We sell household appliances online under our own brand and need a robot vacuum cleaner for flats with hard floors and short carpet.
Most of our returns come from parcels damaged in transit and from small faults that owners can't put right themselves.

1. We expect to sell 60,000 a year and aim for a factory cost of USD 45, packed.
2. The body is at most 360 mm across and 105 mm high, to pass between chair legs and under sofas. It weighs at most 2.5 kg.
3. One charge gives 0.55 hours of cleaning at a draw of 25 W, on 14.4 V.
4. It moves 5 litres of air a second at 1 kPa, and doesn't scatter dust that it has yet to pick up.
5. It holds 0.15 kg of dirt in at least 0.5 litre, and is emptied without turning it over.
6. It sweeps along skirting boards on at least one side, wipes fine dust off hard floors and can scent the room.
7. It travels at 0.2 m/s or more, crosses 8 mm door sills, turns away from furniture, and stops at stairs and when lifted.
8. It charges at our dock, whose two sprung contacts touch its front 49.5 and 55.5 mm above the floor. It also charges straight from the dock's adapter: constant current, 0.4 A, 22 V at most, plug 5.5 x 2.1 mm.
9. It obeys our 38 kHz infrared handset from every side, and works without it.
10. It goes out by air parcel, survives 0.8 m drops in its carton and can't start in the box.
11. It is carried in one hand, with nothing standing out when it cleans.
12. Owners clear hair and change the battery and worn parts with one cross-head screwdriver.
13. The maker is a small-appliance factory that moulds its own plastics. Its moulds take two side slides at most, and assembly is by hand.

The designer's answer:

**What the floor and the parcel ask**

I allow 2.0 kg for the robot. With 0.15 kg of dirt it weighs 21 N. The hardest drive case is the 8 mm sill. If two 66 mm wheels carried everything, each would lift 10.5 N over a lever of √(33² − 25²) = 21.5 mm, which takes 0.23 N·m. Carrying loads the handle with 21 N, and a jerk with about 42 N. Cleaning takes 25 W x 0.55 h = 13.8 Wh.

**Decisions, from the mouth to the keys**

1. **A plain suction mouth, 90 x 20 mm.** A driven brush roller would lift more from carpet. If it drew only 5 W more, even the pack's 1200 mAh cells would last only 0.9 x 14.4 x 1.2 / 30 = 0.52 h, which is too short. It would also add a motor and gearbox to a USD 45 product.

2. **Twelve nickel-metal-hydride AA cells, 14.4 V and 1200 mAh.** Four lithium cells would be lighter. They need cell protection and charging to a set voltage, while the dock's adapter gives constant current. Lithium also brings extra rules for air parcels. The pack takes 52 x 89 x 29.5 mm.

3. **Bin in the middle, pack in front, blower behind.** A drawer at the rear would take the rim where the exhaust should leave. In the middle the bin fits between the wheels and lifts straight out under a lid. The pack sits 73 mm ahead of the axle, which keeps weight on the front caster.

4. **A short air path.** Air rises through a 12 x 44 mm throat at about 9.6 m/s and passes a rubber flap into the bin. It then goes through a screen and a pleated filter into a 50 mm impeller. The impeller's axis lies level, so its inlet looks straight into the bin's port; an upright axis would need a bend there. The exhaust leaves by 29 slots in the rear edge, about 1,000 mm² in all. That gives 5 m/s, over floor already cleaned. A scent felt in a plug under the belly stands in this stream.

5. **A clear polycarbonate bin.** With the lid open, owners see when it is full. The dirty side is about 70 x 153 x 56 mm, or 0.60 litre, less 0.03 for the inlet chimney.

6. **Wheels on sprung arms.** With fixed axles, a sill under the mouth could lift the tyres off the floor. Each arm drops its wheel 20 mm, and a spring presses the tyre down with about 5.5 N (estimate). The standing tyre carries about 7 N, so the body rests on firm upper stops and keeps its 10 mm clearance.

7. **Brushed motors with 60:1 spur gears.** The steps are 4 x 4 x 3.75. Each wheel gives 0.11 N·m continuously and 0.7 N·m at the current limit, against 0.23 at the sill. Level running needs about 2.9 N: a tenth of the weight for carpet, plus the cloth's drag. The tyres give 2 x 0.11 / 0.033 = 6.7 N. At 0.7 N·m the last teeth carry 0.7 / 0.018 = 39 N, or about 30 MPa in a 5.5 mm face. Acetal and nylon gears alternate along the train. The gear case is itself the arm, which saves a part on each side.

8. **One side brush, front left.** Its bristles reach 22 mm past the bumper, and inward to 47 mm from the centre line, where the mouth's edge lies at 45. A second brush would cost another motor and gearbox.

9. **A floating cloth behind the wheels.** Two light springs and its own weight press it down with about 1.5 N. A 30° nose lifts it over sills.

10. **A sliding bumper with 4 mm of travel.** At full travel the two springs push back with 2.9 N and the two switches with 1 N. On carpet the running drag brings the total to 6.8 N, just above the drive's continuous 6.7 N, so the motors must briefly give more. Three infrared pairs look ahead through dark windows, so a wall is seen before it is touched; thin legs between the beams are left to the bumper.

11. **Three sensors that look down.** The nose sensor is 33 mm ahead of the trailing caster's contact, which gives 0.12 s at 0.27 m/s. The outer two are 56 mm ahead of the axle. A switch at each arm stops the drives when its wheel drops.

12. **A folding handle flush with the rear shoulder.** Its acetal links curve round the lid's edge. A jerk of 21 N on each bends the neck to 21 x 19.8 / 26.8 = 16 MPa.

13. **A receiver on top under a plated 45° cone.** The cone turns level light from all sides down onto one infrared receiver. Three keys lie behind it.

14. **A main switch under the lid.** It cuts the supply to the drives, so a key pressed in the carton can't start them. The shut lid leaves the bin 1.7 mm of lift, and the packing has to keep the lid down in transit.

**Making**

- Housings, covers, hoods and gear cases: injection-moulded ABS. At this volume the moulds pay, and bosses, clips and bearings come free. Walls need draft, and no mould has more than two slides.
- Bin, bin cover, lens, windows and key surround: moulded polycarbonate.
- Gears, links, guide bushes, caster fork and roller: moulded acetal or nylon.
- Brush hub and scent plug: moulded polypropylene. The hub's three tuft holes are drilled.
- Caster stem: headed steel, zinc plated.
- Tyres: TPE moulded onto ABS wheels, with no gluing.
- Bumper's edge strip: moulded rubber.
- Flap, gaskets, felt and cloth: die cut.
- Dock contacts: stamped 0.4 mm phosphor bronze.
- Springs: coiled steel.
- Bought: motors, cells, switches, latch, sintered bushes, pins, screws and electronic components. One wheel motor type serves both sides, one pinion serves three gearboxes, and one microswitch serves four places.

**Assembly and service**

1. Fit the down-looking sensors, exhaust cover, mouth, caster and brush drive to the chassis.
2. Lay in the finished wheel modules. Screw on their hoods and drop switches, and hook on the springs.
3. Fit the bumper switches, slide the blower down into its guides and screw on the main board.
4. Press the leads into moulded clips. Leave slack at the arms and bumper; none crosses the lid's hinge.
5. Put in the bin with its filter. Plug in the top, lower it and fix it with four screws from below.
6. Plug in the bumper's lead and mount the bumper on its two guide bushes.
7. Add the pack, its door, the side brush, scent plug and cloth.

The battery door has two screws and the side brush one. The caster pulls out against an O-ring. Bin, filter and cloth need no tool.

**Check against the brief**

- Cost: not costed; the sum, packing included, has to be set against USD 45 before release. The plain mouth, brushed motors, single side brush and shared parts serve it.
- Size: met, 321 mm long, 308 mm wide (317 with bristles) and 92 mm high, against 360 across and 105 high.
- Mass: 2.0 kg estimated; to be weighed.
- Running time: 0.9 x 14.4 x 1.2 / 25 = 0.62 h; to be tested. Emptied in half an hour, such cells usually give about a tenth less than their nominal capacity. Cells of 1000 mAh would leave 0.52 h, which is too short; those of 1200 mAh take a fifth longer to charge.
- Air flow and pressure: to be tested. The exhaust leaves at the rear; whether any unswept dust is scattered has to be tried too.
- Bin: 0.57 litre in all, but only about a third of a litre lies below the inlet flap. How full it can run is to be tested. If that is under half a litre or 0.15 kg, the inlet chimney must be taller or the bin larger.
- Skirting boards: met on the left only, where the bristles reach 163 mm from the centre line and the body 154.
- Wiping and scent: provided; to be tested.
- Speed: met, 78 rpm x 207 mm = 0.27 m/s, against 0.2.
- Sill: torque suffices, but tyres climbing unaided need a grip of 21.5 / 25 = 0.86; to be tested. Should they slip, they need a softer tread or larger wheels.
- Furniture: to be tested. The bumper's edge is 10 mm up, level with the belly, so it meets what the belly can't clear. An edge 24.5 mm up, just below the bumper's guides, would miss things between 10 and 24.5 mm high. A knock so low tilts the bumper a little on its guides; whether it still slides freely is part of the test. With the wheels on an 8 mm sill and the caster's contact 116 mm ahead of them on the floor, the nose, another 60 mm ahead, dips 8 x 60 / 116 = 4 mm, which leaves 6. 
- Stairs: to be tested. Nothing looks down at the rear, so the controller must let it back only over floor it has just crossed; that rule isn't in the model yet.
- Lifting: both arms have a switch; to be tested.
- Dock and adapter: the fit is met, with contacts 49.5 and 55.5 mm up and a 5.5 x 2.1 mm socket. Charging needs the main switch on, and is to be tested.
- Handset: to be tested. The three keys serve without it.
- Air parcel: such cells may fly if guarded against short circuits and unintended starts; the carrier has to confirm it.
- Carton drops: to be tested, once carton and padding are designed. The main switch prevents a start.
- Carrying: the handle folds flush; its strength is to be tested.
- Service: to be tested. The battery door and the brush both have 2.9 mm screws, so one screwdriver suits both. A 2.2 mm screw would hold the brush on a thinner spindle, but its cross recess differs in size. A worn wheel can be reached only with the bumper, the top and its hood off. Whether owners can be asked to open it that far is a question for the buyer.
- Mould slides: met. The bin cover's grip and the latch plate's strike take the most, two each, and two are allowed.
- The gear cases have an overlapping joint but no seal, so very fine dust may get in over the years.

design.py (build123d, millimetres) builds the pieces and their assembly, and ends with product, the parts list, where each made piece names the folder of its shop programs. Its other words: bodies: what moves as one, the first standing still; joins: how the copies of a body hold; joints: a tree, each at 0 in the pose drawn; stops: copies that meet at the end of a range; couples: gears, screws, belts and cables; followers: pushed along until they touch; rolls: how it runs on the floor; springs: their two ends; cables: drawn only; order: each copy with the way it comes from, and how far; show: about six seconds of the product at work; along: threaded on before the wire is fixed; bends: pressed aside as the other moves; limbs: a latch, tab or flap that bends as part of its piece; yearly: how many are made in a year; spec: the ratings, loads, sizes and flows of such a product; drives: what moves each axis; tools: tool points with their payload. Part 1 of 4:

FILE: design.py
import math
from functools import cache

from build123d import *

# Round robot vacuum cleaner. x is forward, y left, z up; the origin lies on the floor under the middle of the shell.

# Moulding
WALL = 2
DRAFT = 1
RIB_DRAFT = 0.6
GAP = 0.3  # seams between covers
LEAD_IN = 0.3
PILOT, CLEAR, BOSS = 2.3, 3.2, 6.2  # for 2.9 mm screws for plastics
SMALL_PILOT, SMALL_CLEAR, SMALL_BOSS = 1.75, 2.5, 4.8  # for 2.2 mm screws for plastics
HOOK_W, BARB, BARB_RISE = 6, 0.7, 0.6  # hooks that are pulled off by hand let go over a ramp of 50 degrees
CLIP_SLOT, CLIP_MOUTH = 1.45, 1  # clips for wires of 1.1 to 1.4
PIN_D, PIN_TIGHT, PIN_FREE = 2, 1.98, 2.2  # ISO 2338 pins of 2 mm

# Chassis
BELLY, FLOOR = 10, 12  # underside and top of the floor
BELLY_R, BELLY_X = 143, 6
CHASSIS_R, CHINE, SEAM = 152.5, 20, 23
LIP_R, LIP_TOP, RIM_TOP = 150.3, 26, 30.8  # the lip centres the shell, the front rim carries the bumper
BLISTER_ANGLE, BLISTER_FLAT, BLISTER_RAMP = 69, 16, 26  # the front flanks stand upright, round the outer cliff sensors
RIB_TOP, FLOOR_RIBS = 24, [((-114, 98), (-62, 98)), ((-62, 92), (-62, 136)), ((-30, 130), (-30, 148)), ((0, 130), (0, 150)), ((93, 27), (131, 27))]
TOWERS, TOWER_TOP = [(-72, 119), (15, 138)], 60

# Shell
SHELL_R, WAIST_R, WAIST, SHOULDER_R = 153, 152.3, 55, 27
CROWN, TRAY, SKIRT = 81, 78, 2.4
FRONT_R, FRONT_ANGLE, APRON_LOW = 139, 69, 49  # the shell is open behind the bumper
SCOOP_X, SCOOP_W, SCOOP_LOW, SCOOP_BLEND = -132, 60, 59, 1.2  # finger recess

# Lid and deck
DISC_R, TOP = 128, 86
NOSE_X, NOSE_BLEND = 123, 15
SWELL_R, SWELL_LOW, SWELL_WALL = 24.6, 75.4, 2.2  # the shell's shoulder, round the deck's nose
DISC_ROWS = [(CROWN, DISC_R, 0, 18), (83, 127, 0.3, 17.4), (84.6, 125, 1.3, 16.4), (85.6, 122, 3, 15.2), (TOP, 118, 6, 13.6)]  # z, radius, centre, nose radius
SEAM_X, EAR_X, EAR_Y = 48, 54, 88.5
HINGE_X, HINGE_Z, HINGE_D, HINGE_L, LID_OPEN, LID_GAP = 51.05, 83.3, 3.6, 7, 95, 0.5
TAIL_L, TAIL_H, TAIL_T = 15, 8, 4.4  # the open lid is stopped by its tails and by its back on the deck's ears, which spares the pegs
LID_SINK, LID_RESTS, GATE_PAD = 0.65, (-30, 116), 4.5  # the shut lid can be pressed 1.7 down at its latch
DECK_SCREWS = [(64, 98), (98, 68)]
PLATE_X, PLATE_L, PLATE_W, INLAY = -88, 20, 62, 1.2
LATCH_X, STRIKE_TIP, LATCH_POP, LATCH_PRESS = -98, 77.6, 3, 2  # the latch lets go when pressed 1.5 further, and lifts the lid
PANEL_W, PANEL_ENDS, PANEL_MIDDLE = 111, (58, 88), (50.5, 103.5)
KEY_X, KEY_PITCH, KEY_TOP, KEY_TRAVEL, KEY_PLAY = 77.5, 26, 87, 0.25, 0.3
KEY_L, KEY_W, SIDE_KEY_L, SIDE_KEY_TIP, SIDE_KEY_W = 24, 20, 23, 12, 18
EYE_X, EYE_D, EYE_TOP, DISH_R = 118.5, 19, 92, 14  # infrared receiver
KEY_BOARD_TOP, KEY_BOARD_SCREWS = 77.5, [(58, 32), (58, -32), (97, 26), (97, -26)]
MAIN_SWITCH, JACK = (36, -67), (36, 67)  # under the lid, beside the main board

# Handle
HANDLE_IN, HANDLE_OUT, HANDLE_ANGLE, LEDGE = 130, 144, 42, 70
HANDLE_X, HANDLE_Z, HANDLE_OPEN = -84, 73, 90
LINK_Y, LINK_T, NECK_IN, NECK_OUT, FOOT_REACH, FOOT_TOP, FOOT_T, PEG_D = 85, 3.8, 16.5, 23, 26, 69.5, 3, 4

# Bumper
BUMPER_X, BUMPER_R, BUMPER_ANGLE, BUMPER_WALL, BUMPER_TRAVEL = 7, 160, 74.5, 2.5, 4
BUMPER_FOOT, BUMPER_LIP, BUMPER_TOP, BUMPER_CORNER = 31, 141.5, 85, 7
GROOVES, GROOVE_DEPTH, GROOVE_H = (33, 45.5, 58), 0.8, 5
NOTCH_X, NOTCH_R = 133, 21
STRIP_LOW, STRIP_SEAT, STRIP_R, STRIP_ANGLE, STRIP_RIBS = BELLY, 158.5, 161, 71.5, 100  # the edge meets what the belly can't clear
WINDOW_ANGLE, FLANK_WINDOW, NOSE_WINDOW = 44, (82, 68, 76.5), (54, 63, 73)  # width, sill, head
PORT_ANGLE, PORT_Z, PORT_D = 37.5, 51.5, 4.5  # the small hole in the left flank
CONTACT_ZS, CONTACT_L, CONTACT_W, CONTACT_T, CONTACT_LEG, CONTACT_X = (49.5, 55.5), 42, 4, 0.4, 9, 167
SHELF_Z, SHELF_R, SHELF_Y = 32.3, 143, 110
GUIDE, GUIDE_D, DOME_TOP, GUIDE_TOP = (114, 46), 7, 30.9, 33.6
RETURN_Y, RETURN_Z, RETURN_FROM, RETURN_TO, RETURN_D, RETURN_WIRE = 66, 42, 120, 146, 7, 0.5  # return springs
BUMP_SWITCH = (131, 31.8, 37)  # a knock on the nose presses the levers to 7.65 from their holes, one on a flank to 8
STRIKER_IN, STRIKER_OUT, STRIKER_RELIEF = 3.5, 4, 3  # a striker's reach to each side of the lever's tip, and the angle of its inner wing

# Drive wheels, all
AXLE_X, WHEEL_R, WHEEL_W, WHEEL_Y, RIM_R = -8, 33, 18, 115, 29
CASE_Y, CASE_DEPTH, CASE_WALL, CASE_BIG, CASE_SMALL = 89, 14, 1.5, 21.2, 13.5
TRAIN_ANGLE, SHIFT, BACKLASH = 6, 0.35, 0.1
STAGES = [(0.5, 12, 48), (0.6, 13, 52), (0.8, 12, 45)]  # module, pinion, wheel: 60 to 1
PINION_L, PINION_BORE, PINION_SEAT, SHAFT_FLAT = 4.5, 1.96, 3.7, 0.3
LIP_OVER_GEAR, LIP_RELIEF_L = 0.4, 22
CASE_EARS = [(-17, 15.5), (34, -15.5), (71.5, 10)]
PIVOT_X, PIVOT_Z, PIVOT_D, PIVOT_L, PIVOT_SEAT, ARM_DROP = 48, 19, 4, 35, 4.5, 20  # 20 degrees give 20 mm at the tyre
HORN_BACK, HORN_T, HORN_W, HORN_SHOULDER, HORN_HOOK, HORN_TOP = 14, 3, 11.5, 43.5, 48, 52
AXLE_D, AXLE_FLATS, AXLE_SHOULDER, AXLE_END = 8, 6.5, 23.5, 30.5
BAY_X, BAY_Y, COAMING, HOOD_TOP, STEP_TOP = (-45, 27), (86.5, 126), 21, 70, 57.5
HOOD_SCREWS = [(38, 116), (-52, 96), (-52, 116)]
SPRING_Y, SPRING_D, SPRING_WIRE, ANCHOR_X = 97.2, 5.5, 0.6, -14  # 5.5 N at a tyre that carries 7, so the body rides on the upper stops
DROP_SWITCH_Y, DROP_BOSS_LOW = 90.7, 50
NIB, NIB_SPAN, NIB_FROM = 1.6, (39.3, 43.3), 7  # a nib on the horn presses the drop switch's lever flat, 1.1 past its usual trip

# Caster, all
CASTER_X, TRAIL, ROLLER_R, ROLLER_W, WELL_R, WELL_TOP, STEM_D, STEM_FOOT, STEM_TOP = 115, 7, 10, 13, 17.6, 28.2, 4, 22.5, 41
CASTER_BOSS_TOP = 37.5

# Side brush
BRUSH, BRUSH_R, BRUSH_ANGLE, TUFTS, TUFT_DIP = (75, 105), 58, 24, 3, 10
HUB_Z, HUB_R, ARM_R, TUFT_ROOT, TUFT_Z, TUFT_D, TUFT_HOLE = 6.8, 10, 22, 13, 7.5, 2.5, 2.4
BRUSH_STAGE, BRUSH_LINE, BRUSH_LEVELS, BRUSH_TOP, BRUSH_CASE_R = (0.5, 12, 40), -78, (16, 19.5), 29, 13  # three stages, 37 to 1
BRUSH_SCREWS = [(28, 15.5), (-15.5, 0), (42, -15.5)]  # along and across the train

# Air path: about 5 litres a second at 1 kPa, 9 m/s in the throat
BIN_X, BIN_Y, BIN_LOW, BIN_TOP, BIN_WALL, BIN_CORNER = (-69.7, 24.3), 78.3, 14, 72, 2.2, 8  # 0.75 litres, with the filter's chamber
BIN_CLIPS = (-51, -8)  # square barbs beside the filter hold the cover; the front pair is ramped, and lets go once they are lifted off
THROAT_X, THROAT_L, THROAT_W, CHIMNEY_TOP, FLAP_PEGS = 9, 12, 44, 48, (-3, 15)
MOUTH_L, MOUTH_W, MOUTH_LOW, MOUTH_RAMP, MOUTH_SCREWS = 20, 90, 4.5, 12, (9, 56)
FILTER_X, FILTER_T, FILTER_W, SEAL_T, SEAL_GAP, FILTER_KEY = -57, 10, 107, 3, 2, 56
FAN_X, FAN_Z, FAN_R, FAN_INLET, VOLUTE_DEPTH, BLADES = -89, 42, 25, 24, 14, 7
SCROLL_ENDS, OUTLET, VOLUTE_EARS, FAN_PLATE_W = (-35.5, -17), (-50, -19), [(21, 24), (-30, 20.5), (22.7, -19.5)], 112
PAD_X, VENT_R, PIEZO, PIEZO_WINDOW = -118, 9.3, (9, 34), 9
PLENUM_X, PLENUM_Y, PLENUM_SCREWS, BAFFLE_X = -100, 76, (-112, 64), -124
VENTS, VENT_PITCH, VENT_W, VENT_SPAN = 29, 2, 3, (138.5, 148.3)  # 1000 mm2 in the rear chine let the air out at 5 m/s, over floor that is already swept
SCENT_X, SCENT_L, SCENT_W, SCENT_CATCH = -114, 8.4, 28, 18

# Mop, all
MOP_X, MOP_L, MOP_W, CLOTH_T, CARRIER_T = -66, 36, 196, 3, 1.8
MOP_DROP, MOP_HOOK_Y, MOP_HOOK_W, MOP_CATCH = 2, 93.4, 12, 15  # it floats from 2 below the floor up to the belly
MOP_SPRING_Y, MOP_SPRING_D, MOP_SPRING_WIRE, MOP_SPRING_L = 66, 6.5, 0.4, 18  # with its weight they press the cloth down with 1.5 N
NOSE_LOW, NOSE_RAMP, MOP_SKIDS = 1.2, 30, [(30, 8.6), (87, 10.6)]  # skids: y and top

# Electrics, all
PACK_X, PACK_L, PACK_W, PACK_H, DOOR_SCREW_Y = 65, 52, 89, 29.5, 52.5  # twelve AA cells, 14.4 V
BOARD_T, BOARD_X, BOARD_L, BOARD_W, BOARD_Z, BOARD_SCREWS = 1.6, 71, 70, 100, 54, (21, 32)
SENSOR_L, SENSOR_W, SENSOR_SCREW, SENSOR_PADS, SENSOR_PITCH = 30, 12, 11, -11.5, 3.6
CLIFF_R, CLIFF_ANGLE, CLIFF_Z = 141, 70, 18.5  # the outer cliff sensors stand 56 ahead of the axle and 8 outside the tyres
LOOKOUT_R, LOOKOUT_Z, BEAM_SHIFT, BEAM_PITCH, TUBE_L = 131.5, 70, 1.5, 14, 14  # proximity sensors, which see a wall about 80 ahead of the bumper
CONTACT_PLUG_X = 126
FAN_CLIPS, FAN_LANE = [((74, -100), 0), ((0, -131.6), 90), ((-30, -131.6), 90), ((-100, -98), 90)], 33  # wire clips: place and turn; height of their seats
CLIFF_CLIP, CLIFF_LANE = (94, 99), 37
DROP_CLIP, DROP_LANE = (12, 87), 67.3
POWER_CLIP, POWER_LANE, LOOKOUT_CLIP, LOOKOUT_LANE = (70, 58), 74.4, (97, 57), 72.1

# Bought units
MOTOR_370 = (24.4, 30.8, 2, 10.5, 6.4, 8.5, 2)  # can, length, shaft, shaft's length, boss, screws from the middle, thread
MOTOR_310 = (24.4, 18.5, *MOTOR_370[2:])
MOTOR_385 = (27.7, 37.8, 2.3, 12, 10, 8, 2.5)
SWITCH_L, SWITCH_H, SWITCH_T, SWITCH_PITCH, SWITCH_HOLE = 19.8, 10.2, 6.4, 9.5, 2.35  # Omron SS-5GL
SWITCH_TAGS, SWITCH_TAG_L, TACT_H, SM_L, SM_H = (-8, 0.8, 8), 9.3, 5, 23, 6.5
LEVER_PIVOT, LEVER_L, LEVER_T, LEVER_ANGLE, LEVER_SWING = (-7.5, 8), 14.5, 0.3, 14, 16.2
LEVER_END = 7.65  # from the holes, when pressed flat; the lever trips at 8.8 +- 0.8 and resets by 10.4

SIDES = (1, -1)  # left, right
UP = (Align.CENTER, Align.CENTER, Align.MIN)
TRAY_UNDER, TOP_UNDER = TRAY - WALL, TOP - WALL
PACK_ROOF = FLOOR + PACK_H + 1.5


# ---------------------------------------------------------------- features


def polar(r, angle, x=0, y=0):
    return x + r * math.cos(math.radians(angle)), y + r * math.sin(math.radians(angle))


def both(*points):
    """The points, and their twins on the right side."""
    return [(x, side * y) for x, y in points for side in SIDES]


def outline(*points):
    """A face through the points. A third number is the radius of the arc that leads to its point."""
    with BuildSketch() as sketch:
        with BuildLine():
            for a, b in zip(points, points[1:] + points[:1]):
                RadiusArc(a[:2], b[:2], b[2]) if len(b) > 2 else Line(a[:2], b[:2])
        make_face()
    return sketch.face()


def rounded(face, radius):
    return face.fillet_2d(radius, face.vertices()) if radius else face


def rect(x0, x1, y0, y1, radius=0):
    return rounded(outline((x0, y0), (x1, y0), (x1, y1), (x0, y1)), radius)


def drafted(face, root, tip, draft=DRAFT):
    """The face at height root, drawn to height tip and narrowing on the way."""
    way = Vector(0, 0, tip - root)
    face = Pos(0, 0, root) * (face if face.normal_at().dot(way) > 0 else -face)
    return Solid.extrude_taper(face, way, draft) if draft else Solid.extrude(face, way)


def block(x0, x1, y0, y1, root, tip, radius=0, draft=DRAFT):
    return drafted(rect(x0, x1, y0, y1, radius), root, tip, draft)


def rib(a, b, root, tip, thick=1.4):
    """A drafted rib from a to b, this thick at its tip."""
    half = thick / 2 + abs(tip - root) * math.tan(math.radians(RIB_DRAFT))
    run = Vector(b) - Vector(a)
    return Location((*a, 0), math.degrees(math.atan2(run.Y, run.X))) * block(0, run.length, -half, half, root, tip, draft=RIB_DRAFT)


def post(at, root, tip, d, draft=RIB_DRAFT):
    """A round boss or core, d across at its tip."""
    plane, high = Plane((*at, root), x_dir=(1, 0, 0), z_dir=(0, 0, tip - root)), abs(tip - root)
    return Solid.make_cone(d / 2 + high * math.tan(math.radians(draft)), d / 2, high, plane) if draft else Solid.make_cylinder(d / 2, high, plane)


def hole(at, z0, z1, d):
    return post(at, z0, z1, d, 0)


def pilot(at, mouth, end, d, draft=RIB_DRAFT):
    """A cored hole with a lead-in, d across at its mouth."""
    r, deep = d / 2, end - mouth
    return spun((0, mouth), (r + LEAD_IN, mouth), (r, mouth + math.copysign(LEAD_IN, deep)), (r - abs(deep) * math.tan(math.radians(draft)), end), (0, end), at=at)


def bore(at, mouth, end, d):
    """A straight hole with a lead-in, for a pin or a bush."""
    return pilot(at, mouth, end, d, 0)


def spun(*points, at=(0, 0)):
    """The outline (radius, z) turned about an upright axis."""
    return Location((*at, 0), 180) * Solid.revolve(Plane.XZ * outline(*points), 360, Axis.Z)


def along_y(face, y0, y1):
    """The outline (x, z) drawn from y0 to y1."""
    return Solid.extrude(Plane.XZ.offset(-y0) * face, (0, y1 - y0, 0))


def fork(x, z, d, mouth):
    """The outline (x, z) of an open bearing for a pin of d, which widens toward its mouth."""
    r = math.copysign(d / 2 + 0.1, z - mouth)
    flare = r + (z - mouth) * math.tan(math.radians(2))
    return outline((x + r, z), (x - r, z, -abs(r) - 0.001), (x - flare, mouth), (x + flare, mouth))


def sector(angle, reach=300, x=0):
    """A fan that opens forward, this many degrees to each side."""
    return outline((x, 0), polar(reach, -angle, x), (x + reach, 0, -reach), (*polar(reach, angle, x), -reach))


def twins(*solids):
    return [s for solid in solids for s in (solid, solid.mirror(Plane.XZ))]


def cut(*solids):
    add(list(solids), mode=Mode.SUBTRACT)


def keep(solid):
    add(solid, mode=Mode.INTERSECT)


def hook(root, catch, width=HOOK_W, back=0, thick=1.2, rise=BARB_RISE, tail=0):
    """A snap arm that stands this far back from x = 0. Its barb bears on an edge at x = 0 and height catch, and is square if it has no rise.

    tail: a tab beyond the barb, by which a finger lifts it off."""
    way = math.copysign(1, catch - root)
    lean = lambda z: abs(z - root) * math.tan(math.radians(RIB_DRAFT))
    crest, face = catch + rise * way, -back - lean(catch)
    nose = [(0.05 - back, crest + 2.6 * way), (-back, crest + (2.6 + tail) * way)] if tail else [(-0.4, crest + 2.2 * way)]
    tip = nose[-1][1]
    side = outline((-back - thick - lean(tip), root), (-back, root), (face, catch + way * face * rise / BARB), (BARB, crest), (BARB, crest + 0.3 * way), *nose, (-back - thick, tip))
    return along_y(side, -width, width) & block(-5, 5, -width / 2, width / 2, root, tip + way, draft=RIB_DRAFT)


def hook_window(far, catch, width=HOOK_W, back=0, rise=BARB_RISE):
    """The opening through which the mould forms the barb's face."""
    return block(-back - 0.2, 1.8, -width / 2 - 0.3, width / 2 + 0.3, far, catch + math.copysign(rise, catch - far), draft=0)


def wire_clip(at, turn, root, seat, wires):
    """A fork for this many wires, one on the other, which run along its y and snap past its lips."""
    way = math.copysign(1, seat - root)
    lips, half = seat + way * wires * CLIP_SLOT, 2.2 + abs(seat - root) * math.tan(math.radians(RIB_DRAFT))
    side = [(CLIP_SLOT / 2 - 0.02, seat), (CLIP_SLOT / 2 + 0.02, lips), (CLIP_MOUTH / 2, lips + 0.3 * way), (CLIP_SLOT / 2 + 0.4, lips + 1.5 * way)]
    return Location((*at, 0), turn) * (rib((-half, 0), (half, 0), root, side[-1][1]) - along_y(outline(*side, *[(-x, z) for x, z in side[::-1]]), -2, 2))


def crush_seat(at, mouth, end, d):
    """The seat of a sintered bush of d: six ribs, 0.2 tight, that begin 1 from the mouth."""
    start = mouth + math.copysign(1, end - mouth)
    return post(at, mouth, end, d + 0.3) - [Location((*at, 0), 60 * k) * block(d / 2 - 0.1, d / 2 + 1, -0.6, 0.6, start, end, draft=0) for k in range(6)]


@cache
def teeth(module, count, shift):
    """Involute teeth at 20 degrees. A pinion has a tooth on +x, a wheel a gap on -x."""
    pitch, pressure = module * count / 2, math.radians(20)
    base, root, tip = pitch * math.cos(pressure), pitch + module * (shift - 1.25), pitch + module * (shift + 1)
    involute = lambda angle: math.tan(angle) - angle
    at_pitch = (module * (math.pi / 2 + 2 * shift * math.tan(pressure)) - BACKLASH / 2) / (2 * pitch)
    half = lambda r: math.degrees(at_pitch + involute(pressure) - involute(math.acos(min(base / r, 1))))
    flank = [max(base, root), (max(base, root) + tip) / 2, tip]
    step, edges = 360 / count, []
    for k in range(count):
        middle = k * step + (0 if shift > 0 else 180 + step / 2)
        for way in SIDES:
            edges.append(Edge.make_three_point_arc(*[polar(r, middle + way * half(r)) for r in flank]))
            if root < base:
                edges.append(Edge.make_line(polar(root, middle + way * half(root)), polar(base, middle + way * half(root))))
        edges.append(Edge.make_line(polar(tip, middle - half(tip)), polar(tip, middle + half(tip))))
        edges.append(Edge.make_line(polar(root, middle + half(root)), polar(root, middle + step - half(root))))
    return Face(Wire(edges))


def pinion_teeth(stage, z0, z1):
    return drafted(teeth(stage[0], stage[1], SHIFT), z0, z1, 0)


def wheel_teeth(stage, z0, z1):
    return drafted(teeth(stage[0], stage[2], -SHIFT), z0, z1, 0)


def centres(stage):
    return stage[0] * (stage[1] + stage[2]) / 2


# ---------------------------------------------------------------- places that several pieces share

SECOND_AT, FIRST_AT, MOTOR_AT = [polar(sum(map(centres, STAGES[k:])), TRAIN_ANGLE) for k in (2, 1, 0)]  # in the gear case, from the axle
PIVOT_AT = (PIVOT_X - AXLE_X, PIVOT_Z - WHEEL_R)
HORN = Location((*PIVOT_AT, 0), -ARM_DROP)  # the horn stands upright when the wheel has dropped
HOOK_AT = (HORN * Pos(-HORN_BACK, HORN_HOOK)).position
SPRING_Z, SPRING_TO = WHEEL_R + HOOK_AT.Y, AXLE_X + HOOK_AT.X
HOOD_NOSE = PIVOT_X - HORN_BACK
DROP_SWITCH_X = HOOD_NOSE - NIB - LEVER_END - 0.05
BRUSH_TRAIN = Location((*BRUSH, 0), BRUSH_LINE)
BRUSH_PINS = [(k * centres(BRUSH_STAGE), 0) for k in (1, 2)]
BRUSH_MOTOR = (3 * centres(BRUSH_STAGE), 0)
CLIFF_PLACES = [Location((*polar(CLIFF_R, angle), 0), angle + math.copysign(90, angle)) for angle in (0, CLIFF_ANGLE, -CLIFF_ANGLE)]
LOOKOUT_PLACES = [Location((*polar(LOOKOUT_R, angle), 0), angle + 90) for angle in (0, WINDOW_ANGLE, -WINDOW_ANGLE)]
BOARD_POSTS = both(*[(BOARD_X + way * BOARD_SCREWS[0], BOARD_SCREWS[1]) for way in SIDES])
SWITCH_PEGS = [way * SWITCH_PITCH / 2 for way in SIDES]
DROP_PEG, DROP_SCREW = [(DROP_SWITCH_X, DROP_SWITCH_Y + k) for k in SWITCH_PEGS]
BUMP_SCREW = (BUMP_SWITCH[0], BUMP_SWITCH[1] + SWITCH_PEGS[1])
VENT_PLACES = [Rot(0, 0, 180 + VENT_PITCH * (k - VENTS // 2)) for k in range(VENTS)]
SCENT_AT = (SCENT_X, sum(OUTLET) / 2)
SCENT_HOOKS = [Location((SCENT_X, SCENT_AT[1] + side * SCENT_W / 2, 0), 90 * side) for side in SIDES]
MOP_MIDDLE, CARRIER_TOP = MOP_X - MOP_L / 2, CLOTH_T + CARRIER_T
MOP_HOOKS = [Location((MOP_MIDDLE, side * MOP_HOOK_Y, 0), -90 * side) for side in SIDES]
MOP_SPRINGS = both((MOP_MIDDLE, MOP_SPRING_Y))
PACK_PLUG = (PACK_X + 1, -20)
LEVER_TIP = polar(LEVER_L, LEVER_ANGLE, *LEVER_PIVOT)
TAIL_Y = EAR_Y + LID_GAP + TAIL_T / 2 + 0.1
TAIL_STOP = (Pos(HINGE_X, 0, HINGE_Z) * Rot(0, LID_OPEN, 0) * Pos(TAIL_L, 0, -TAIL_H)).position
FAN_PLATE_X = FAN_X + VOLUTE_DEPTH + WALL


# ---------------------------------------------------------------- chassis


def ring_at(x, z, r):
    return Wire.make_circle(r, Plane((x, 0, z)))


def blisters(r, low):
    """Where the flanks stand upright down to the belly, with a ramp at each end."""
    flat, end = BLISTER_FLAT, BLISTER_FLAT + BLISTER_RAMP
    side = outline((-flat, low), (flat, low), (end, low + CHINE - BELLY), (-end, low + CHINE - BELLY))
    return twins(Rot(0, 0, BLISTER_ANGLE - 90) * along_y(side, 125, 160) & post((0, 0), CHINE, low, 2 * r, DRAFT))


def chassis_room():
    return Solid.make_loft([ring_at(BELLY_X, FLOOR, BELLY_R - 1), ring_at(0, CHINE, LIP_R - 1.55), ring_at(0, RIM_TOP + 5, LIP_R - 1.35)], ruled=True) + blisters(LIP_R - 1.8, FLOOR)


def skid_tip(top):
    return MOP_X + (top - 0.5 - NOSE_LOW) / math.tan(math.radians(NOSE_RAMP))


def wheel_bay(grow=0):
    """The opening for the left wheel and its arm."""
    (x0, x1), (y0, y1), y2 = BAY_X, BAY_Y, CASE_Y + CASE_DEPTH + 5
    return outline((x0 - grow, y0 - grow), (PIVOT_X - 6, y0 - grow), (PIVOT_X - 6, y2 + grow), (x1 + grow, y2 + grow), (x1 + grow, y1 + grow), (x0 - grow, y1 + grow))


def pack_bay(grow, root, tip):
    return block(PACK_X - PACK_L / 2 - grow, PACK_X + PACK_L / 2 + grow, -PACK_W / 2 - grow, PACK_W / 2 + grow, root, tip, grow + 1, RIB_DRAFT)


def door_plan(grow=0):
    with BuildSketch() as plan:
        with Locations((PACK_X, 0)):
            RectangleRounded(PACK_L + 5 + 2 * grow, PACK_W + 6 + 2 * grow, 3 + grow)
            SlotOverall(2 * DOOR_SCREW_Y + 10 + 2 * grow, 10 + 2 * grow, rotation=90)
    return plan.face()


def brush_plan(grow=0):
    with BuildSketch() as plan:
        SlotCenterPoint((BRUSH_MOTOR[0] / 2, 0), (0, 0), 2 * (BRUSH_CASE_R + grow))
    return plan.face()


def bin_well(grow, root, tip, draft):
    return block(BIN_X[0] - grow, BIN_X[1] + grow, -BIN_Y - grow, BIN_Y + grow, root, tip, BIN_CORNER + grow, draft)


def chassis_pockets():
    """What is open to the underside."""
    return [
        *twins(drafted(wheel_bay(0.2), BELLY - 1, COAMING + 0.5, RIB_DRAFT) - block(PIVOT_X - 7, 99, 0, 200, FLOOR, 40, draft=0)),
        drafted(door_plan(0.2), BELLY - 1, FLOOR, 0),
        pack_bay(1, BELLY, PACK_ROOF),
        post((CASTER_X, 0), BELLY - 1, WELL_TOP, 2 * WELL_R, DRAFT),
        *[post(at, BELLY - 1, TOWER_TOP - WALL, 6.8) for at in both(*TOWERS)],
        *[post(at, BELLY - 1, DOME_TOP - WALL, 12, DRAFT) for at in both(GUIDE)],
        *[post(at, BELLY - 1, BUMP_SWITCH[2] - 12, 2.9) for at in both(BUMP_SCREW)],
        *[pilot(at, FLOOR, FLOOR + 9, PILOT) for at in both((PACK_X, DOOR_SCREW_Y))],
        *[place * block(-5.7, 5.7, -3.9, 3.9, BELLY - 1, CLIFF_Z + 0.5, 1) for place in CLIFF_PLACES],
        block(BIN_X[1] - 0.2, BIN_X[1] + 4, PIEZO[1] - 6, PIEZO[1] - 2, BELLY - 1, FLOOR + 3, draft=RIB_DRAFT),  # way for the dirt sensor's lead
        *[place * block(*VENT_SPAN, -VENT_W / 2 - 0.1, VENT_W / 2 + 0.1, BELLY - 1, CHINE + 0.5, draft=RIB_DRAFT) for place in VENT_PLACES],
        *[pilot(at, BELLY, CARRIER_TOP + MOP_SPRING_L, MOP_SPRING_D + 1.2) for at in MOP_SPRINGS],
    ]


@cache
def make_chassis():
    with BuildPart() as chassis:
        add(Solid.make_loft([ring_at(BELLY_X, BELLY, BELLY_R), ring_at(0, CHINE, CHASSIS_R), ring_at(0, SEAM, CHASSIS_R + 0.1)], ruled=True))
        add([post((0, 0), SEAM, RIM_TOP, 2 * LIP_R - 0.2), *blisters(CHASSIS_R - 0.3, BELLY)])
        cut(chassis_room(), block(-200, 200, -200, 200, LIP_TOP, 40, draft=0) - drafted(sector(FRONT_ANGLE - 2), LIP_TOP, 40))
        inside = post((0, 0), BELLY + 1, 99, 2 * LIP_R - 3, 0) & Solid.make_loft([ring_at(BELLY_X, BELLY + 1, BELLY_R - 0.6), ring_at(0, CHINE, CHASSIS_R - 2), ring_at(0, 99, CHASSIS_R - 2)], ruled=True)
        inside += blisters(LIP_R - 1.7, BELLY + 1)
        # bin well; its rear wall is open for the blower, which slides down between wall and guide ribs
        well = bin_well(3.3, FLOOR, TRAY_UNDER - 0.2, RIB_DRAFT) - bin_well(1.35, TRAY_UNDER, FLOOR, RIB_DRAFT)
        add(well - block(-90, -60, -FAN_PLATE_W / 2 + 4, FAN_PLATE_W / 2 - 4, TRAY, FLOOR))
        add([post((x, y), FLOOR, BIN_LOW, 4) for x, y in both((BIN_X[0] + 12, BIN_Y - 12), (BIN_X[1] - 12, BIN_Y - 9))])
        # two pads keep the bin against the blower's gasket
        pad = outline((BIN_X[1] + 0.1, FLOOR), (BIN_X[1] + 2, FLOOR), (BIN_X[1] + 2, BIN_TOP), (BIN_X[1] + 1.15, BIN_TOP))
        add(twins(along_y(pad, 50, 60) & block(0, 50, 52, 58, FLOOR, BIN_TOP, draft=RIB_DRAFT)))
        # two ribs run in the bin's rear flutes, so that it goes in one way only
        add(twins(rib((BIN_CLIPS[0], BIN_Y - 2.1), (BIN_CLIPS[0], BIN_Y + 2.3), FLOOR, 48, 1.6)))
        edge, back = FAN_PLATE_W / 2 + 1.3, FAN_PLATE_X - WALL - 1.3
        add(twins(rib((BIN_X[0] - 2, edge), (back - 1, edge), FLOOR, 50), rib((back, edge - 4.5), (back, edge + 1), FLOOR, 50)))
        # exhaust: a duct from the volute, and a plenum in which a baffle spreads the air over the vents
        (right, left), mouth = (OUTLET[0] - 0.6, OUTLET[1] + 0.9), FAN_X - 0.2
        walls = [
            ((PLENUM_X, left - 0.8), (PLENUM_X, 112)), ((PLENUM_X, right + 0.8), (PLENUM_X, -112)), *[((PLENUM_X, y), (mouth, y)) for y in (right, left)],
            *[((-130, side * PLENUM_Y), (BIN_X[0] - 1.3, side * PLENUM_Y)) for side in SIDES], ((BAFFLE_X, right), (BAFFLE_X, left)), ((PAD_X, -6), (PAD_X, 9)),
        ]
        add([rib(a, b, FLOOR, RIB_TOP) & inside for a, b in walls] + [post(at, FLOOR, RIB_TOP, BOSS) for at in both(PLENUM_SCREWS)])
        # catches of the scent holder and the mop, pockets of the mop's springs
        add([place * block(0, 1.6, -wide / 2 - 1, wide / 2 + 1, FLOOR, top, draft=RIB_DRAFT) for places, wide, top in ((SCENT_HOOKS, HOOK_W, SCENT_CATCH), (MOP_HOOKS, MOP_HOOK_W, MOP_CATCH)) for place in places])
        add([post(at, FLOOR, CARRIER_TOP + MOP_SPRING_L + 1.8, MOP_SPRING_D + 4.4) for at in MOP_SPRINGS])
        # battery bay, board posts, caster well
        add([drafted(door_plan(1.8), FLOOR, FLOOR + WALL, 0), pack_bay(3, FLOOR, PACK_ROOF + WALL)])
        add([post(at, FLOOR, FLOOR + 10.5, BOSS) for at in both((PACK_X, DOOR_SCREW_Y))])
        add([post(at, FLOOR, BOARD_Z, BOSS) for at in BOARD_POSTS])
        add([post((CASTER_X, 0), FLOOR, WELL_TOP + WALL, 2 * WELL_R + 3.6, DRAFT), post((CASTER_X, 0), WELL_TOP, CASTER_BOSS_TOP, 8)])
        add(rib((CONTACT_PLUG_X - 4.6, -11), (CONTACT_PLUG_X - 4.6, -1), WELL_TOP + 1, WELL_TOP + 7))  # locates the contacts' plug
        # wheel bays with the saddles of the arms' pivots
        add(twins(drafted(wheel_bay(WALL + 0.1), FLOOR, COAMING, RIB_DRAFT) - block(PIVOT_X - 8, 99, CASE_Y - 2.5, CASE_Y + CASE_DEPTH + 5, 40, FLOOR, draft=0)))
        saddles = [CASE_Y - 1.5, CASE_Y + CASE_DEPTH + WALL + 1.5, CASE_Y + PIVOT_L - 8]
        add(twins(*[rib((PIVOT_X - 5.5, y), (PIVOT_X + 5.5, y), FLOOR, COAMING, 2.2) for y in saddles]))
        add(twins(*[rib((PIVOT_X - 3, y), (PIVOT_X + 3, y), FLOOR, COAMING) for y in (CASE_Y - 5, CASE_Y + PIVOT_L - 3)]))
        add([post(at, FLOOR, COAMING, BOSS) for at in both(*HOOD_SCREWS)])
        # screw towers, bumper guides, spring seats, switch posts
        add([post(at, BELLY + 1, TOWER_TOP, 10.2) & inside for at in both(*TOWERS)])
        add([post(at, FLOOR, DOME_TOP, 15.6, DRAFT) for at in both(GUIDE)])
        seat = RETURN_FROM - 0.8
        add(twins(rib((seat, RETURN_Y - 5.5), (seat, RETURN_Y + 5.5), FLOOR, RETURN_Z + 5), rib((seat - 8, RETURN_Y - 3.5), (seat, RETURN_Y - 3.5), FLOOR, RETURN_Z + 5)))
        x, y, z = BUMP_SWITCH
        add(twins(rib((x, y - 7), (x, y + 6.3), FLOOR, z, 2.6), rib((x - 4, y), (x + 2.5, y), FLOOR, z), post((x, y + SWITCH_PEGS[0]), z, z + 4, SWITCH_HOLE - 0.15), post(BUMP_SCREW, FLOOR, z, SMALL_BOSS + 0.6)))
        # hoods of the cliff sensors
        add([place * solid & inside for place in CLIFF_PLACES for solid in (block(-7, 7, -5.2, 5.2, FLOOR - 0.5, CLIFF_Z, 2.5), post((SENSOR_SCREW, 0), FLOOR - 0.5, CLIFF_Z, SMALL_BOSS))])
        # lower half of the brush gearbox
        add(BRUSH_TRAIN * (drafted(brush_plan(0.1), FLOOR, BRUSH_TOP, RIB_DRAFT) - drafted(brush_plan(-1.4), BRUSH_TOP, FLOOR, RIB_DRAFT)))
        add([BRUSH_TRAIN * (post(at, FLOOR, BRUSH_TOP, BOSS)) for at in BRUSH_SCREWS])
        add([post(BRUSH, FLOOR, BRUSH_LEVELS[0], 15.6), *[BRUSH_TRAIN * post(at, FLOOR, z - 0.2, 4.4) for at, z in zip(BRUSH_PINS, BRUSH_LEVELS)]])
        add(BRUSH_TRAIN * post(BRUSH_MOTOR, FLOOR, BRUSH_LEVELS[1] + 2.6, 5))  # keeps the pinion on its shaft
        # posts under the handle's pivots, and floor ribs
        add(twins(*[rib((HANDLE_X - 5, LINK_Y + y), (HANDLE_X + 5, LINK_Y + y), FLOOR, HANDLE_Z - PEG_D / 2 - 0.1) for y in (-4, 4)], rib((HANDLE_X, LINK_Y - 4), (HANDLE_X, LINK_Y + 4), FLOOR, 46)))
        add(twins(*[rib(a, b, FLOOR, RIB_TOP) & inside for a, b in FLOOR_RIBS]))
        # clips keep the fan's lead outside the right wheel, and the cliff sensors' leads off the arms
        add([wire_clip(at, turn, FLOOR, FAN_LANE, 2) for at, turn in FAN_CLIPS] + twins(wire_clip(CLIFF_CLIP, 45, FLOOR, CLIFF_LANE, 3)))
        cut(*chassis_pockets())
        cut(*twins(along_y(fork(PIVOT_X, PIVOT_Z, PIVOT_D, COAMING + 1), CASE_Y - 4.2, CASE_Y + PIVOT_L - 3.8)))
        cut(
            block(THROAT_X - THROAT_L / 2, THROAT_X + THROAT_L / 2, -THROAT_W / 2, THROAT_W / 2, BELLY, FLOOR, 3, 0),
            Pos(*SCENT_AT) * block(-SCENT_L / 2, SCENT_L / 2, -SCENT_W / 2, SCENT_W / 2, BELLY, FLOOR, draft=0),
            hole(PIEZO, BELLY, FLOOR, PIEZO_WINDOW),
            *[hole(at, BELLY, FLOOR, SMALL_CLEAR) for at in both(MOUTH_SCREWS)],
            *[place * block(-2.6, 0, -MOP_HOOK_W / 2 - 0.2, MOP_HOOK_W / 2 + 0.2, BELLY, FLOOR, draft=0) for place in MOP_HOOKS],
            *twins(*[block(MOP_X - 1, skid_tip(top) + 0.6, y - 1.3, y + 1.3, BELLY, FLOOR, draft=0) for y, top in MOP_SKIDS]),
            *[pilot(at, RIB_TOP, FLOOR + 1, PILOT) for at in both(PLENUM_SCREWS)],
            *[hole(at, TOWER_TOP - WALL, TOWER_TOP, CLEAR) for at in both(*TOWERS)],
            *[hole(at, DOME_TOP - WALL, DOME_TOP, GUIDE_D + 0.2) for at in both(GUIDE)],
            *[pilot(at, BUMP_SWITCH[2], BUMP_SWITCH[2] - 10, SMALL_PILOT) for at in both(BUMP_SCREW)],
            *[pilot(at, COAMING, FLOOR, PILOT) for at in both(*HOOD_SCREWS)],
            *[pilot(at, BOARD_Z, PACK_ROOF + WALL, PILOT) for at in BOARD_POSTS],
            *[place * pilot((SENSOR_SCREW, 0), CLIFF_Z, FLOOR, SMALL_PILOT) for place in CLIFF_PLACES],
            *[BRUSH_TRAIN * pilot(at, BRUSH_TOP, FLOOR + 1, PILOT) for at in BRUSH_SCREWS],
            *[BRUSH_TRAIN * bore(at, z - 0.2, FLOOR + 0.5, PIN_TIGHT) for at, z in zip(BRUSH_PINS, BRUSH_LEVELS)],
            BRUSH_TRAIN * pilot(BRUSH_MOTOR, BRUSH_LEVELS[1] + 2.6, FLOOR + 1, 2.8),
            crush_seat(BRUSH, BRUSH_LEVELS[0], BELLY, 12),  # sintered bush 8 x 12 x 6
            *[bore((CASTER_X, 0), mouth, end, STEM_D + 0.2) for mouth, end in ((WELL_TOP, CASTER_BOSS_TOP - 1), (CASTER_BOSS_TOP, WELL_TOP + 1))],
            Pos(*PACK_PLUG) * block(-15, 15, -6.5, 6.5, PACK_ROOF, PACK_ROOF + WALL, 3, 0),  # the pack's plug comes out with the pack
        )
    return chassis.part


def make_exhaust_cover():
    """It roofs the plenum and its duct, and carries the fan motor's pad.."""
    with BuildPart() as cover:
        with BuildSketch():
            add(rect(-LIP_R, PLENUM_X + 1, -PLENUM_Y - 1, PLENUM_Y + 1, 2))
            add(rect(PLENUM_X, FAN_X - 0.2, OUTLET[0] - 1.6, OUTLET[1] + 1.9))
            Circle(LIP_R - 1.7, mode=Mode.INTERSECT)
            with Locations(*both(PLENUM_SCREWS)):
                Circle(CLEAR / 2, mode=Mode.SUBTRACT)
        extrude(amount=WALL)
    return cover.part


def make_battery_door():
    with BuildPart() as door:
        add(door_plan())
        extrude(amount=WALL)
        cut(*[hole(at, 0, WALL, CLEAR) for at in both((PACK_X, DOOR_SCREW_Y))])
    return door.part


# ---------------------------------------------------------------- shell


def shell_skin(inset=0):
    edge = DISC_R + 0.4 + inset
    return spun((0, SEAM), (SHELL_R - inset, SEAM), (WAIST_R - inset, WAIST), (edge + 0.6, CROWN - inset, inset - SHOULDER_R), (edge, CROWN - inset), (edge - 0.1, TRAY - inset), (0, TRAY - inset))


def handle_plan(grow=0):
    """The handle's pocket, with round outer corners."""
    with BuildSketch() as plan:
        Circle(HANDLE_OUT + grow)
        Circle(HANDLE_IN - grow, mode=Mode.SUBTRACT)
        add(Rot(0, 0, 180) * sector(HANDLE_ANGLE, x=-grow / math.sin(math.radians(HANDLE_ANGLE))), mode=Mode.INTERSECT)
        fillet([v for v in plan.vertices() if math.hypot(v.X, v.Y) > HANDLE_OUT - 2 and abs(v.Y) > 9], 4 + grow)
    return plan.face()


def handle_pocket(grow):
    return Solid.make_loft([Pos(0, 0, z) * handle_plan(grow + lean).outer_wire() for z, lean in ((LEDGE - grow, -0.12), (CROWN + 1, 0.12))], ruled=True)


def scoop(grow=0):
    """The finger recess: a trough that falls a little toward the rear."""
    half, low = SCOOP_W / 2 + grow, SCOOP_LOW - grow
    section = lambda x, sink: Plane.YZ.offset(x) * outline((-half - sink, LEDGE + 5), (half + sink, LEDGE + 5, -(half + sink) ** 2 / (2 * (LEDGE + 5 - low + sink)) - (LEDGE + 5 - low + sink) / 2))
    trough = Solid.make_loft([section(SCOOP_X + 5, 0).outer_wire(), section(-SHELL_R - 5, 0.6).outer_wire()], ruled=True)
    return trough - post((0, 0), low - 2, CROWN, -2 * (SCOOP_X + grow), DRAFT)


def shell_pockets():
    """What is open to the top."""
    return [
        handle_pocket(0),
        scoop(),
        *[post(at, CROWN, GUIDE_TOP + 12, 4) for at in both(GUIDE)],
        *twins(block(HANDLE_X - FOOT_REACH - 4.2, HANDLE_X - 12.5, LINK_Y - 4.2, LINK_Y + 4.2, CROWN + 1, LEDGE - WALL - 0.5) & post((0, 0), CROWN + 1, LEDGE - WALL - 1, 2 * HANDLE_OUT - 0.4, DRAFT)),
    ]


def swell(inset):
    r, top = SWELL_R - inset, CROWN - 0.05 - inset
    return spun((0, SWELL_LOW), (r, SWELL_LOW), (18.5, top, inset - 8), (0, top), at=(NOSE_X, 0))


def key_board_plan(grow=0):
    return rounded(outline((53 - grow, -38 - grow), (101 + grow, -38 - grow), (EYE_X + 6 + grow, -9 - grow), (EYE_X + 6 + grow, 9 + grow), (101 + grow, 38 + grow), (53 - grow, 38 + grow)), 3)


@cache
def make_shell():
    with BuildPart() as shell:
        add(shell_skin())
        cut(spun((0, SEAM), (SHELL_R - SKIRT, SEAM), (WAIST_R - SKIRT, WAIST), (DISC_R + 3, CROWN - 2.7, SKIRT - SHOULDER_R), (DISC_R + 2.5, TRAY_UNDER), (0, TRAY_UNDER)))
        cut(drafted(sector(FRONT_ANGLE), SEAM - 1, CROWN + 1) - hole((0, 0), 0, 99, 2 * FRONT_R))
        # the shoulder swells round the deck's nose
        under = post((NOSE_X, 0), CROWN, SWELL_LOW, 2 * SWELL_R + 0.4) & shell_skin(1) & hole((0, 0), 0, 99, 2 * FRONT_R - 2)
        add([solid - hole((0, 0), 0, 99, 2 * DISC_R + 5) for solid in (swell(0), under)])
        cut(swell(SWELL_WALL) - hole((0, 0), 0, 99, 2 * DISC_R + 7))
        cut(post((NOSE_X, 0), LEDGE, SWELL_LOW, 2 * (SWELL_R - SWELL_WALL)) - hole((0, 0), 0, 99, 2 * DISC_R + 7))  # its hollow is open to the core
        # a dust wall hangs behind the bumper, with a gap before each proximity sensor
        apron = spun((FRONT_R - 1.7, APRON_LOW), (FRONT_R - 0.4, APRON_LOW), (FRONT_R - 0.05, TRAY), (FRONT_R - 2.05, TRAY)) & drafted(sector(FRONT_ANGLE + 2), TRAY, APRON_LOW)
        add(apron - [place * block(-half, half, -12, 0, APRON_LOW, CROWN) for place, half in zip(LOOKOUT_PLACES, (23, 12, 12))])
        within = shell_skin(1)
        add([handle_pocket(WALL) & within, (scoop(WALL) & within) - block(-200, 0, -99, 99, LEDGE - 1, 99, draft=0)])
        add([post(at, CROWN, TOWER_TOP, BOSS) & within for at in both(*TOWERS)])
        add([post(at, TRAY - 1, GUIDE_TOP, 8.6, 0.55) for at in both(GUIDE)])
        # forks of the handle's pivots, slots of the proximity boards, clamp of the blower
        low = HANDLE_Z - PEG_D / 2 - 0.1
        add(twins(*[rib((HANDLE_X - 5.5, LINK_Y + y), (HANDLE_X + 5.5, LINK_Y + y), TRAY_UNDER, low, 2.2) for y in (-3.6, 3.6)]))
        foot = LOOKOUT_Z - SENSOR_W / 2
        add([place * block(way * 15.3 - 1.8, way * 15.3 + 1.8, -3.2, 1.6, CROWN, foot, draft=RIB_DRAFT) & (within + swell(1)) for place in LOOKOUT_PLACES for way in SIDES])
        add(twins(rib((FAN_PLATE_X - WALL - 1, 28), (FAN_PLATE_X - WALL - 1, 40), TRAY_UNDER, TRAY_UNDER - 3)))
        # clips for the leads of main switch, charge socket and flank lookouts
        add(twins(wire_clip(POWER_CLIP, 0, TRAY_UNDER, POWER_LANE, 2), wire_clip(LOOKOUT_CLIP, 0, TRAY_UNDER, LOOKOUT_LANE, 3)))
        # saddles under the lid's pegs, and the rests that it meets when pressed
        rest = CROWN - (HINGE_X - LID_RESTS[0] + 1.5) * math.tan(math.radians(LID_SINK))
        add(twins(rib((HINGE_X - 3, EAR_Y - 5), (HINGE_X + 3, EAR_Y - 5), TRAY, HINGE_Z - HINGE_D / 2 - 0.1), post(LID_RESTS, TRAY, rest, 3)))
        # stops of the lid's tails
        stop = outline((TAIL_STOP.X + 0.07, TRAY_UNDER), (TAIL_STOP.X - 0.03, TAIL_STOP.Z - 2), (TAIL_STOP.X - 4, TAIL_STOP.Z - 2), (TAIL_STOP.X - 14, TRAY_UNDER))
        add(twins(along_y(stop, TAIL_Y - 5, TAIL_Y + 5) & block(0, 60, TAIL_Y - 1.7, TAIL_Y + 1.7, TRAY_UNDER, TAIL_STOP.Z - 2, draft=RIB_DRAFT)))
        cut(*shell_pockets(), *twins(block(TAIL_STOP.X + 0.07, HINGE_X + TAIL_L + 1.5, TAIL_Y - TAIL_T / 2 - 0.8, TAIL_Y + TAIL_T / 2 + 0.8, TRAY_UNDER, TRAY, draft=0)))
        recess = scoop()
        fillet([edge for edge in shell.edges() if (edge @ 0.5).X < -HANDLE_OUT - 1 and recess.is_inside(edge @ 0.5, 0.01) and edge.length > SCOOP_W / 2], SCOOP_BLEND)
        cut(*twins(along_y(fork(HANDLE_X, HANDLE_Z, PEG_D, low - 1), LINK_Y - 6, LINK_Y + 6), block(HANDLE_X - 16, HANDLE_X - 7, LINK_Y - 2.5, LINK_Y + 2.5, LEDGE - WALL - 1, TRAY_UNDER)))
        cut(*[place * block(-SENSOR_L / 2 - 0.25, SENSOR_L / 2 + 0.25, -BOARD_T - 0.2, 0.2, foot - 1, foot + SENSOR_W, draft=RIB_DRAFT) for place in LOOKOUT_PLACES])
        cut(
            bin_well(1.6, TRAY_UNDER, TRAY, 0),
            drafted(key_board_plan(0.8), TRAY_UNDER, TRAY, 0),
            *[pilot(at, TOWER_TOP, TOWER_TOP + 14, PILOT) for at in both(*TOWERS)],
            *[pilot(at, GUIDE_TOP, GUIDE_TOP + 10, PILOT) for at in both(GUIDE)],
            *[hole(at, TRAY_UNDER, TRAY, SMALL_CLEAR) for at in both(*DECK_SCREWS)],
            block(LATCH_X - 3.6, LATCH_X + 3.6, -5.6, 5.6, TRAY_UNDER, TRAY, draft=0),
            block(-DISC_R - 0.15, 2.3 - DISC_R, -GATE_PAD - 0.5, GATE_PAD + 0.5, TRAY, TRAY - 1.1, draft=0),  # room for the lid's gate pad
            Pos(*MAIN_SWITCH) * block(-4.25, 4.25, -6.75, 6.75, TRAY_UNDER, TRAY, draft=0),  # rocker switch, 13.5 x 8.5
            hole(JACK, TRAY_UNDER, TRAY, 8.2),  # socket 5.5 x 2.1, M8
        )
    return shell.part


# ---------------------------------------------------------------- lid, deck, keys


def disc_row(z, r, x, nose):
    with BuildSketch(Plane.XY.offset(z)) as row:
        with Locations((x, 0)):
            Circle(r)
        with Locations((NOSE_X, 0)):
            add(Rot(0, 0, 180) * Face(Wire.make_circle(nose)))
        fillet([v for v in row.vertices() if abs(v.Y) > 5], NOSE_BLEND)
    return row.sketch.face().outer_wire()


@cache
def disc_skin():
    return Solid.make_loft([disc_row(*row) for row in DISC_ROWS])


@cache
def top_disc():
    """Lid and deck as one hollow cover."""
    with BuildPart() as disc:
        add(disc_skin())
        cut(spun((0, CROWN), (DISC_R - WALL, CROWN), (DISC_R - 6, TOP - 3), (DISC_R - 16, TOP_UNDER), (0, TOP_UNDER)))
    return disc.part


def lid_side(gap):
    """All behind the stepped seam; the lid's edge and the deck's ears are bevelled so that they pass."""
    middle = outline((-200, 60), (SEAM_X - gap - 1.1, 60), (SEAM_X - gap - 1.1, TOP_UNDER), (SEAM_X - gap, TOP), (SEAM_X - gap, 99), (-200, 99)) if gap else rect(-200, SEAM_X, 60, 99)
    ear = rect(-200, EAR_X - gap, 60, 99) if gap else outline((-200, 60), (EAR_X + 1.8, 60), (EAR_X + 1.3, TOP_UNDER), (EAR_X, TOP), (EAR_X, 99), (-200, 99))
    return along_y(middle, -EAR_Y - gap, EAR_Y + gap) + twins(along_y(ear, EAR_Y + gap, 200))


def plate_plan(grow=0):
    x0, x1, y = PLATE_X - PLATE_L + 2.5 - grow, PLATE_X + grow, PLATE_W / 2 + grow
    plan = outline((x1, -y), (x1, y), (x0, y), (x0, -y, -190))
    plan = plan.fillet_2d(6 + grow, plan.vertices().group_by(Axis.X)[0])
    return plan.fillet_2d(1.5 + grow, plan.vertices().group_by(Axis.X)[-1])


def tail_back():
    """The upper edge (x, z) of a tail, from the lid's ear to its nose."""
    return (EAR_X - LID_GAP - 0.2, HINGE_Z), (HINGE_X + TAIL_L, HINGE_Z - TAIL_H + 3.5)

@cache
def make_lid():
    with BuildPart() as lid:
        add(top_disc())
        keep(lid_side(LID_GAP))
        # each tail carries a hinge peg, dips under the deck and through the shell, and runs back as twin ribs
        (root, nose), low, half = tail_back(), HINGE_Z - TAIL_H, TAIL_T / 2
        tail = outline((-60, TOP_UNDER + 0.5), (15, TRAY + 0.5), (HINGE_X - 8.5, TRAY + 0.5), (HINGE_X - 3, low + 0.5), (nose[0] - 0.05, low), nose, root, (root[0], TOP_UNDER + 0.5))
        slit = block(-70, HINGE_X - 10, TAIL_Y - 0.65, TAIL_Y + 0.65, TRAY, TOP_UNDER + 0.5, draft=RIB_DRAFT)
        peg = Plane.XZ * hole((HINGE_X, HINGE_Z), -TAIL_Y, HINGE_L - EAR_Y, HINGE_D)
        add(twins((along_y(tail, TAIL_Y - 5, TAIL_Y + 5) & block(-70, 80, TAIL_Y - half, TAIL_Y + half, TOP_UNDER + 0.5, low, draft=RIB_DRAFT)) - slit + peg))
        add(drafted(plate_plan(1.8), TOP_UNDER + 0.5, TOP_UNDER - 1, 0))
        add(block(-0.05 - DISC_R, 1.8 - DISC_R, -GATE_PAD, GATE_PAD, CROWN, CROWN - 1.8, draft=0))  # pad for the gate
        add([rib((x, -y), (x, y), TOP_UNDER, TOP_UNDER - 2, 1.2) for x, y in ((20, 84), (-76, 76))])  # stiffening ribs
        add(twins(rib((LID_RESTS[0] - 5, LID_RESTS[1]), (LID_RESTS[0] + 5, LID_RESTS[1]), TOP_UNDER + 0.3, CROWN, 1.2)))
        cut(drafted(plate_plan(GAP), TOP - INLAY, TOP + 1, 0), block(LATCH_X - 1.6, LATCH_X + 1.6, -3.4, 3.4, TRAY, TOP, draft=0))
    return lid.part


def strike_notches():
    return twins(along_y(outline((LATCH_X - 2, 79.6), (LATCH_X + 2, 79.6), (LATCH_X + 2, 81.6), (LATCH_X - 2, 81.6)), 2.1, 4))


def make_latch_plate():
    with BuildPart() as plate:
        add(drafted(plate_plan(), TOP - INLAY, TOP + 0.4, 0))
        fillet(plate.edges().group_by(Axis.Z)[-1], 0.5)
        add([block(LATCH_X - 1.1, LATCH_X + 1.1, -3, 3, TOP - INLAY, STRIKE_TIP)])  # strike of the push latch
        chamfer(plate.edges().group_by(Axis.Z)[0].filter_by(Axis.X), 1)
        cut(*strike_notches())
    return plate.part


def panel_plan(grow=0):
    y, (back, front) = PANEL_W / 2 + grow, [x + way * grow for x, way in zip(PANEL_ENDS, (-1, 1))]
    back_r, front_r = [y * y / (2 * abs(a - b)) + abs(a - b) / 2 for a, b in zip(PANEL_ENDS, PANEL_MIDDLE)]
    return rounded(outline((front, -y), (front, y, -front_r), (back, y), (back, -y, -back_r)), 2.5 + grow)


def key_plan(middle, grow=0):
    """The middle key is rectangular; a side key tapers toward +y."""
    if middle:
        return rect(-KEY_L / 2 - grow, KEY_L / 2 + grow, -KEY_W / 2 - grow, KEY_W / 2 + grow, 2.5 + grow)
    wide, tip, y = SIDE_KEY_L / 2 + 1.35 * grow, SIDE_KEY_TIP / 2 + 0.75 * grow, SIDE_KEY_W / 2 + grow
    return rounded(outline((-wide, -y), (wide, -y), (tip, y), (-tip, y)), 2.2 + grow)


KEY_PLACES = [Location((KEY_X, k * KEY_PITCH, 0), 180 * (k < 0)) for k in (0, 1, -1)]


def deck_dish():
    return spun((0, TOP - 1.3), (EYE_D / 2 + 1, TOP - 1.3), (DISH_R + 1, TOP + 0.5, -9), (0, TOP + 0.5), at=(EYE_X, 0))


@cache
def make_deck():
    with BuildPart() as deck:
        add(top_disc())
        cut(lid_side(0), post((NOSE_X, 0), CROWN - 1, TOP - 3, 28, 25))
        add([drafted(panel_plan(1.5), TOP_UNDER + 0.5, TOP - 3, 0), hole((EYE_X, 0), TOP - 3, TOP_UNDER + 0.3, 2 * DISH_R + 4)])
        add([post(at, TOP_UNDER + 0.5, TRAY, SMALL_BOSS) for at in both(*DECK_SCREWS)] + [post(at, TOP_UNDER, KEY_BOARD_TOP, SMALL_BOSS) for at in KEY_BOARD_SCREWS])
        add(twins(rib((SEAM_X + 0.1, EAR_Y - 1.6), (HINGE_X + 9, EAR_Y - 1.6), TOP_UNDER + 0.5, HINGE_Z - 2.2, 2.8)))  # forks of the lid's pegs
        cut(*twins(along_y(fork(HINGE_X, HINGE_Z, HINGE_D, TRAY), EAR_Y - HINGE_L - 0.5, EAR_Y + 1)))
        cut(drafted(panel_plan(0.15), TOP - INLAY, TOP + 1, 0), deck_dish())
        cut(block(KEY_X - 14.5, KEY_X + 14.5, -KEY_PITCH - 11.5, KEY_PITCH + 11.5, CROWN + 1, TOP, 3, 0), hole((EYE_X, 0), CROWN, TOP, EYE_D + 0.2))
        cut(*[pilot(at, TRAY, TOP_UNDER + 0.3, SMALL_PILOT) for at in both(*DECK_SCREWS)], *[pilot(at, KEY_BOARD_TOP, TOP - 2.6, SMALL_PILOT) for at in KEY_BOARD_SCREWS])
    return deck.part


def make_key_surround():
    with BuildPart() as surround:
        add(drafted(panel_plan(), TOP - INLAY, TOP, 0))
        cut(*[place * drafted(key_plan(k == 0, 0.2), TOP_UNDER, TOP, 0) for k, place in enumerate(KEY_PLACES)])
    return surround.part


def key(middle):
    seat = TOP - INLAY - KEY_PLAY  # the key rests on its switch, clear of the surround
    with BuildPart() as cap:
        add(drafted(key_plan(middle), seat, KEY_TOP, 0))
        fillet(cap.edges().group_by(Axis.Z)[-1], 0.8)
        add(drafted(key_plan(middle, 1.2), seat - 1.1, seat, 0))  # flange
        cut(drafted(key_plan(middle, -1.4), seat - 1.1, KEY_TOP - 1.5, 0))
        add(post((0, 0), KEY_TOP - 1.5, KEY_BOARD_TOP + TACT_H, 2.4))
    return cap.part


def make_middle_key():
    return key(True)


def make_side_key():
    return key(False)


def make_receiver_lens():
    r, seat, top = EYE_D / 2, TOP - 3, EYE_TOP - 1.6
    with BuildPart() as lens:
        add(spun((r - 1.4, seat - 1.2), (r + 2, seat - 1.2), (r + 2, seat), (r, seat), (r - 0.15, top), (r - 1.6, top)))
    return lens.part


def make_receiver_cap():
    r, seat, cone = EYE_D / 2, EYE_TOP - 1.6, 2.5
    with BuildPart() as cap:
        # the plated cone of 45 degrees turns level light from all sides straight down onto the receiver; the spigot stays above that light
        add(spun((0, seat - cone), (cone, seat), (r - 2.9, seat), (r - 2.8, seat - 0.4), (r - 1.7, seat - 0.4), (r - 1.65, seat), (r, seat), (r, EYE_TOP - 0.5), (r - 0.5, EYE_TOP, -0.5), (0, EYE_TOP)))
    return cap.part
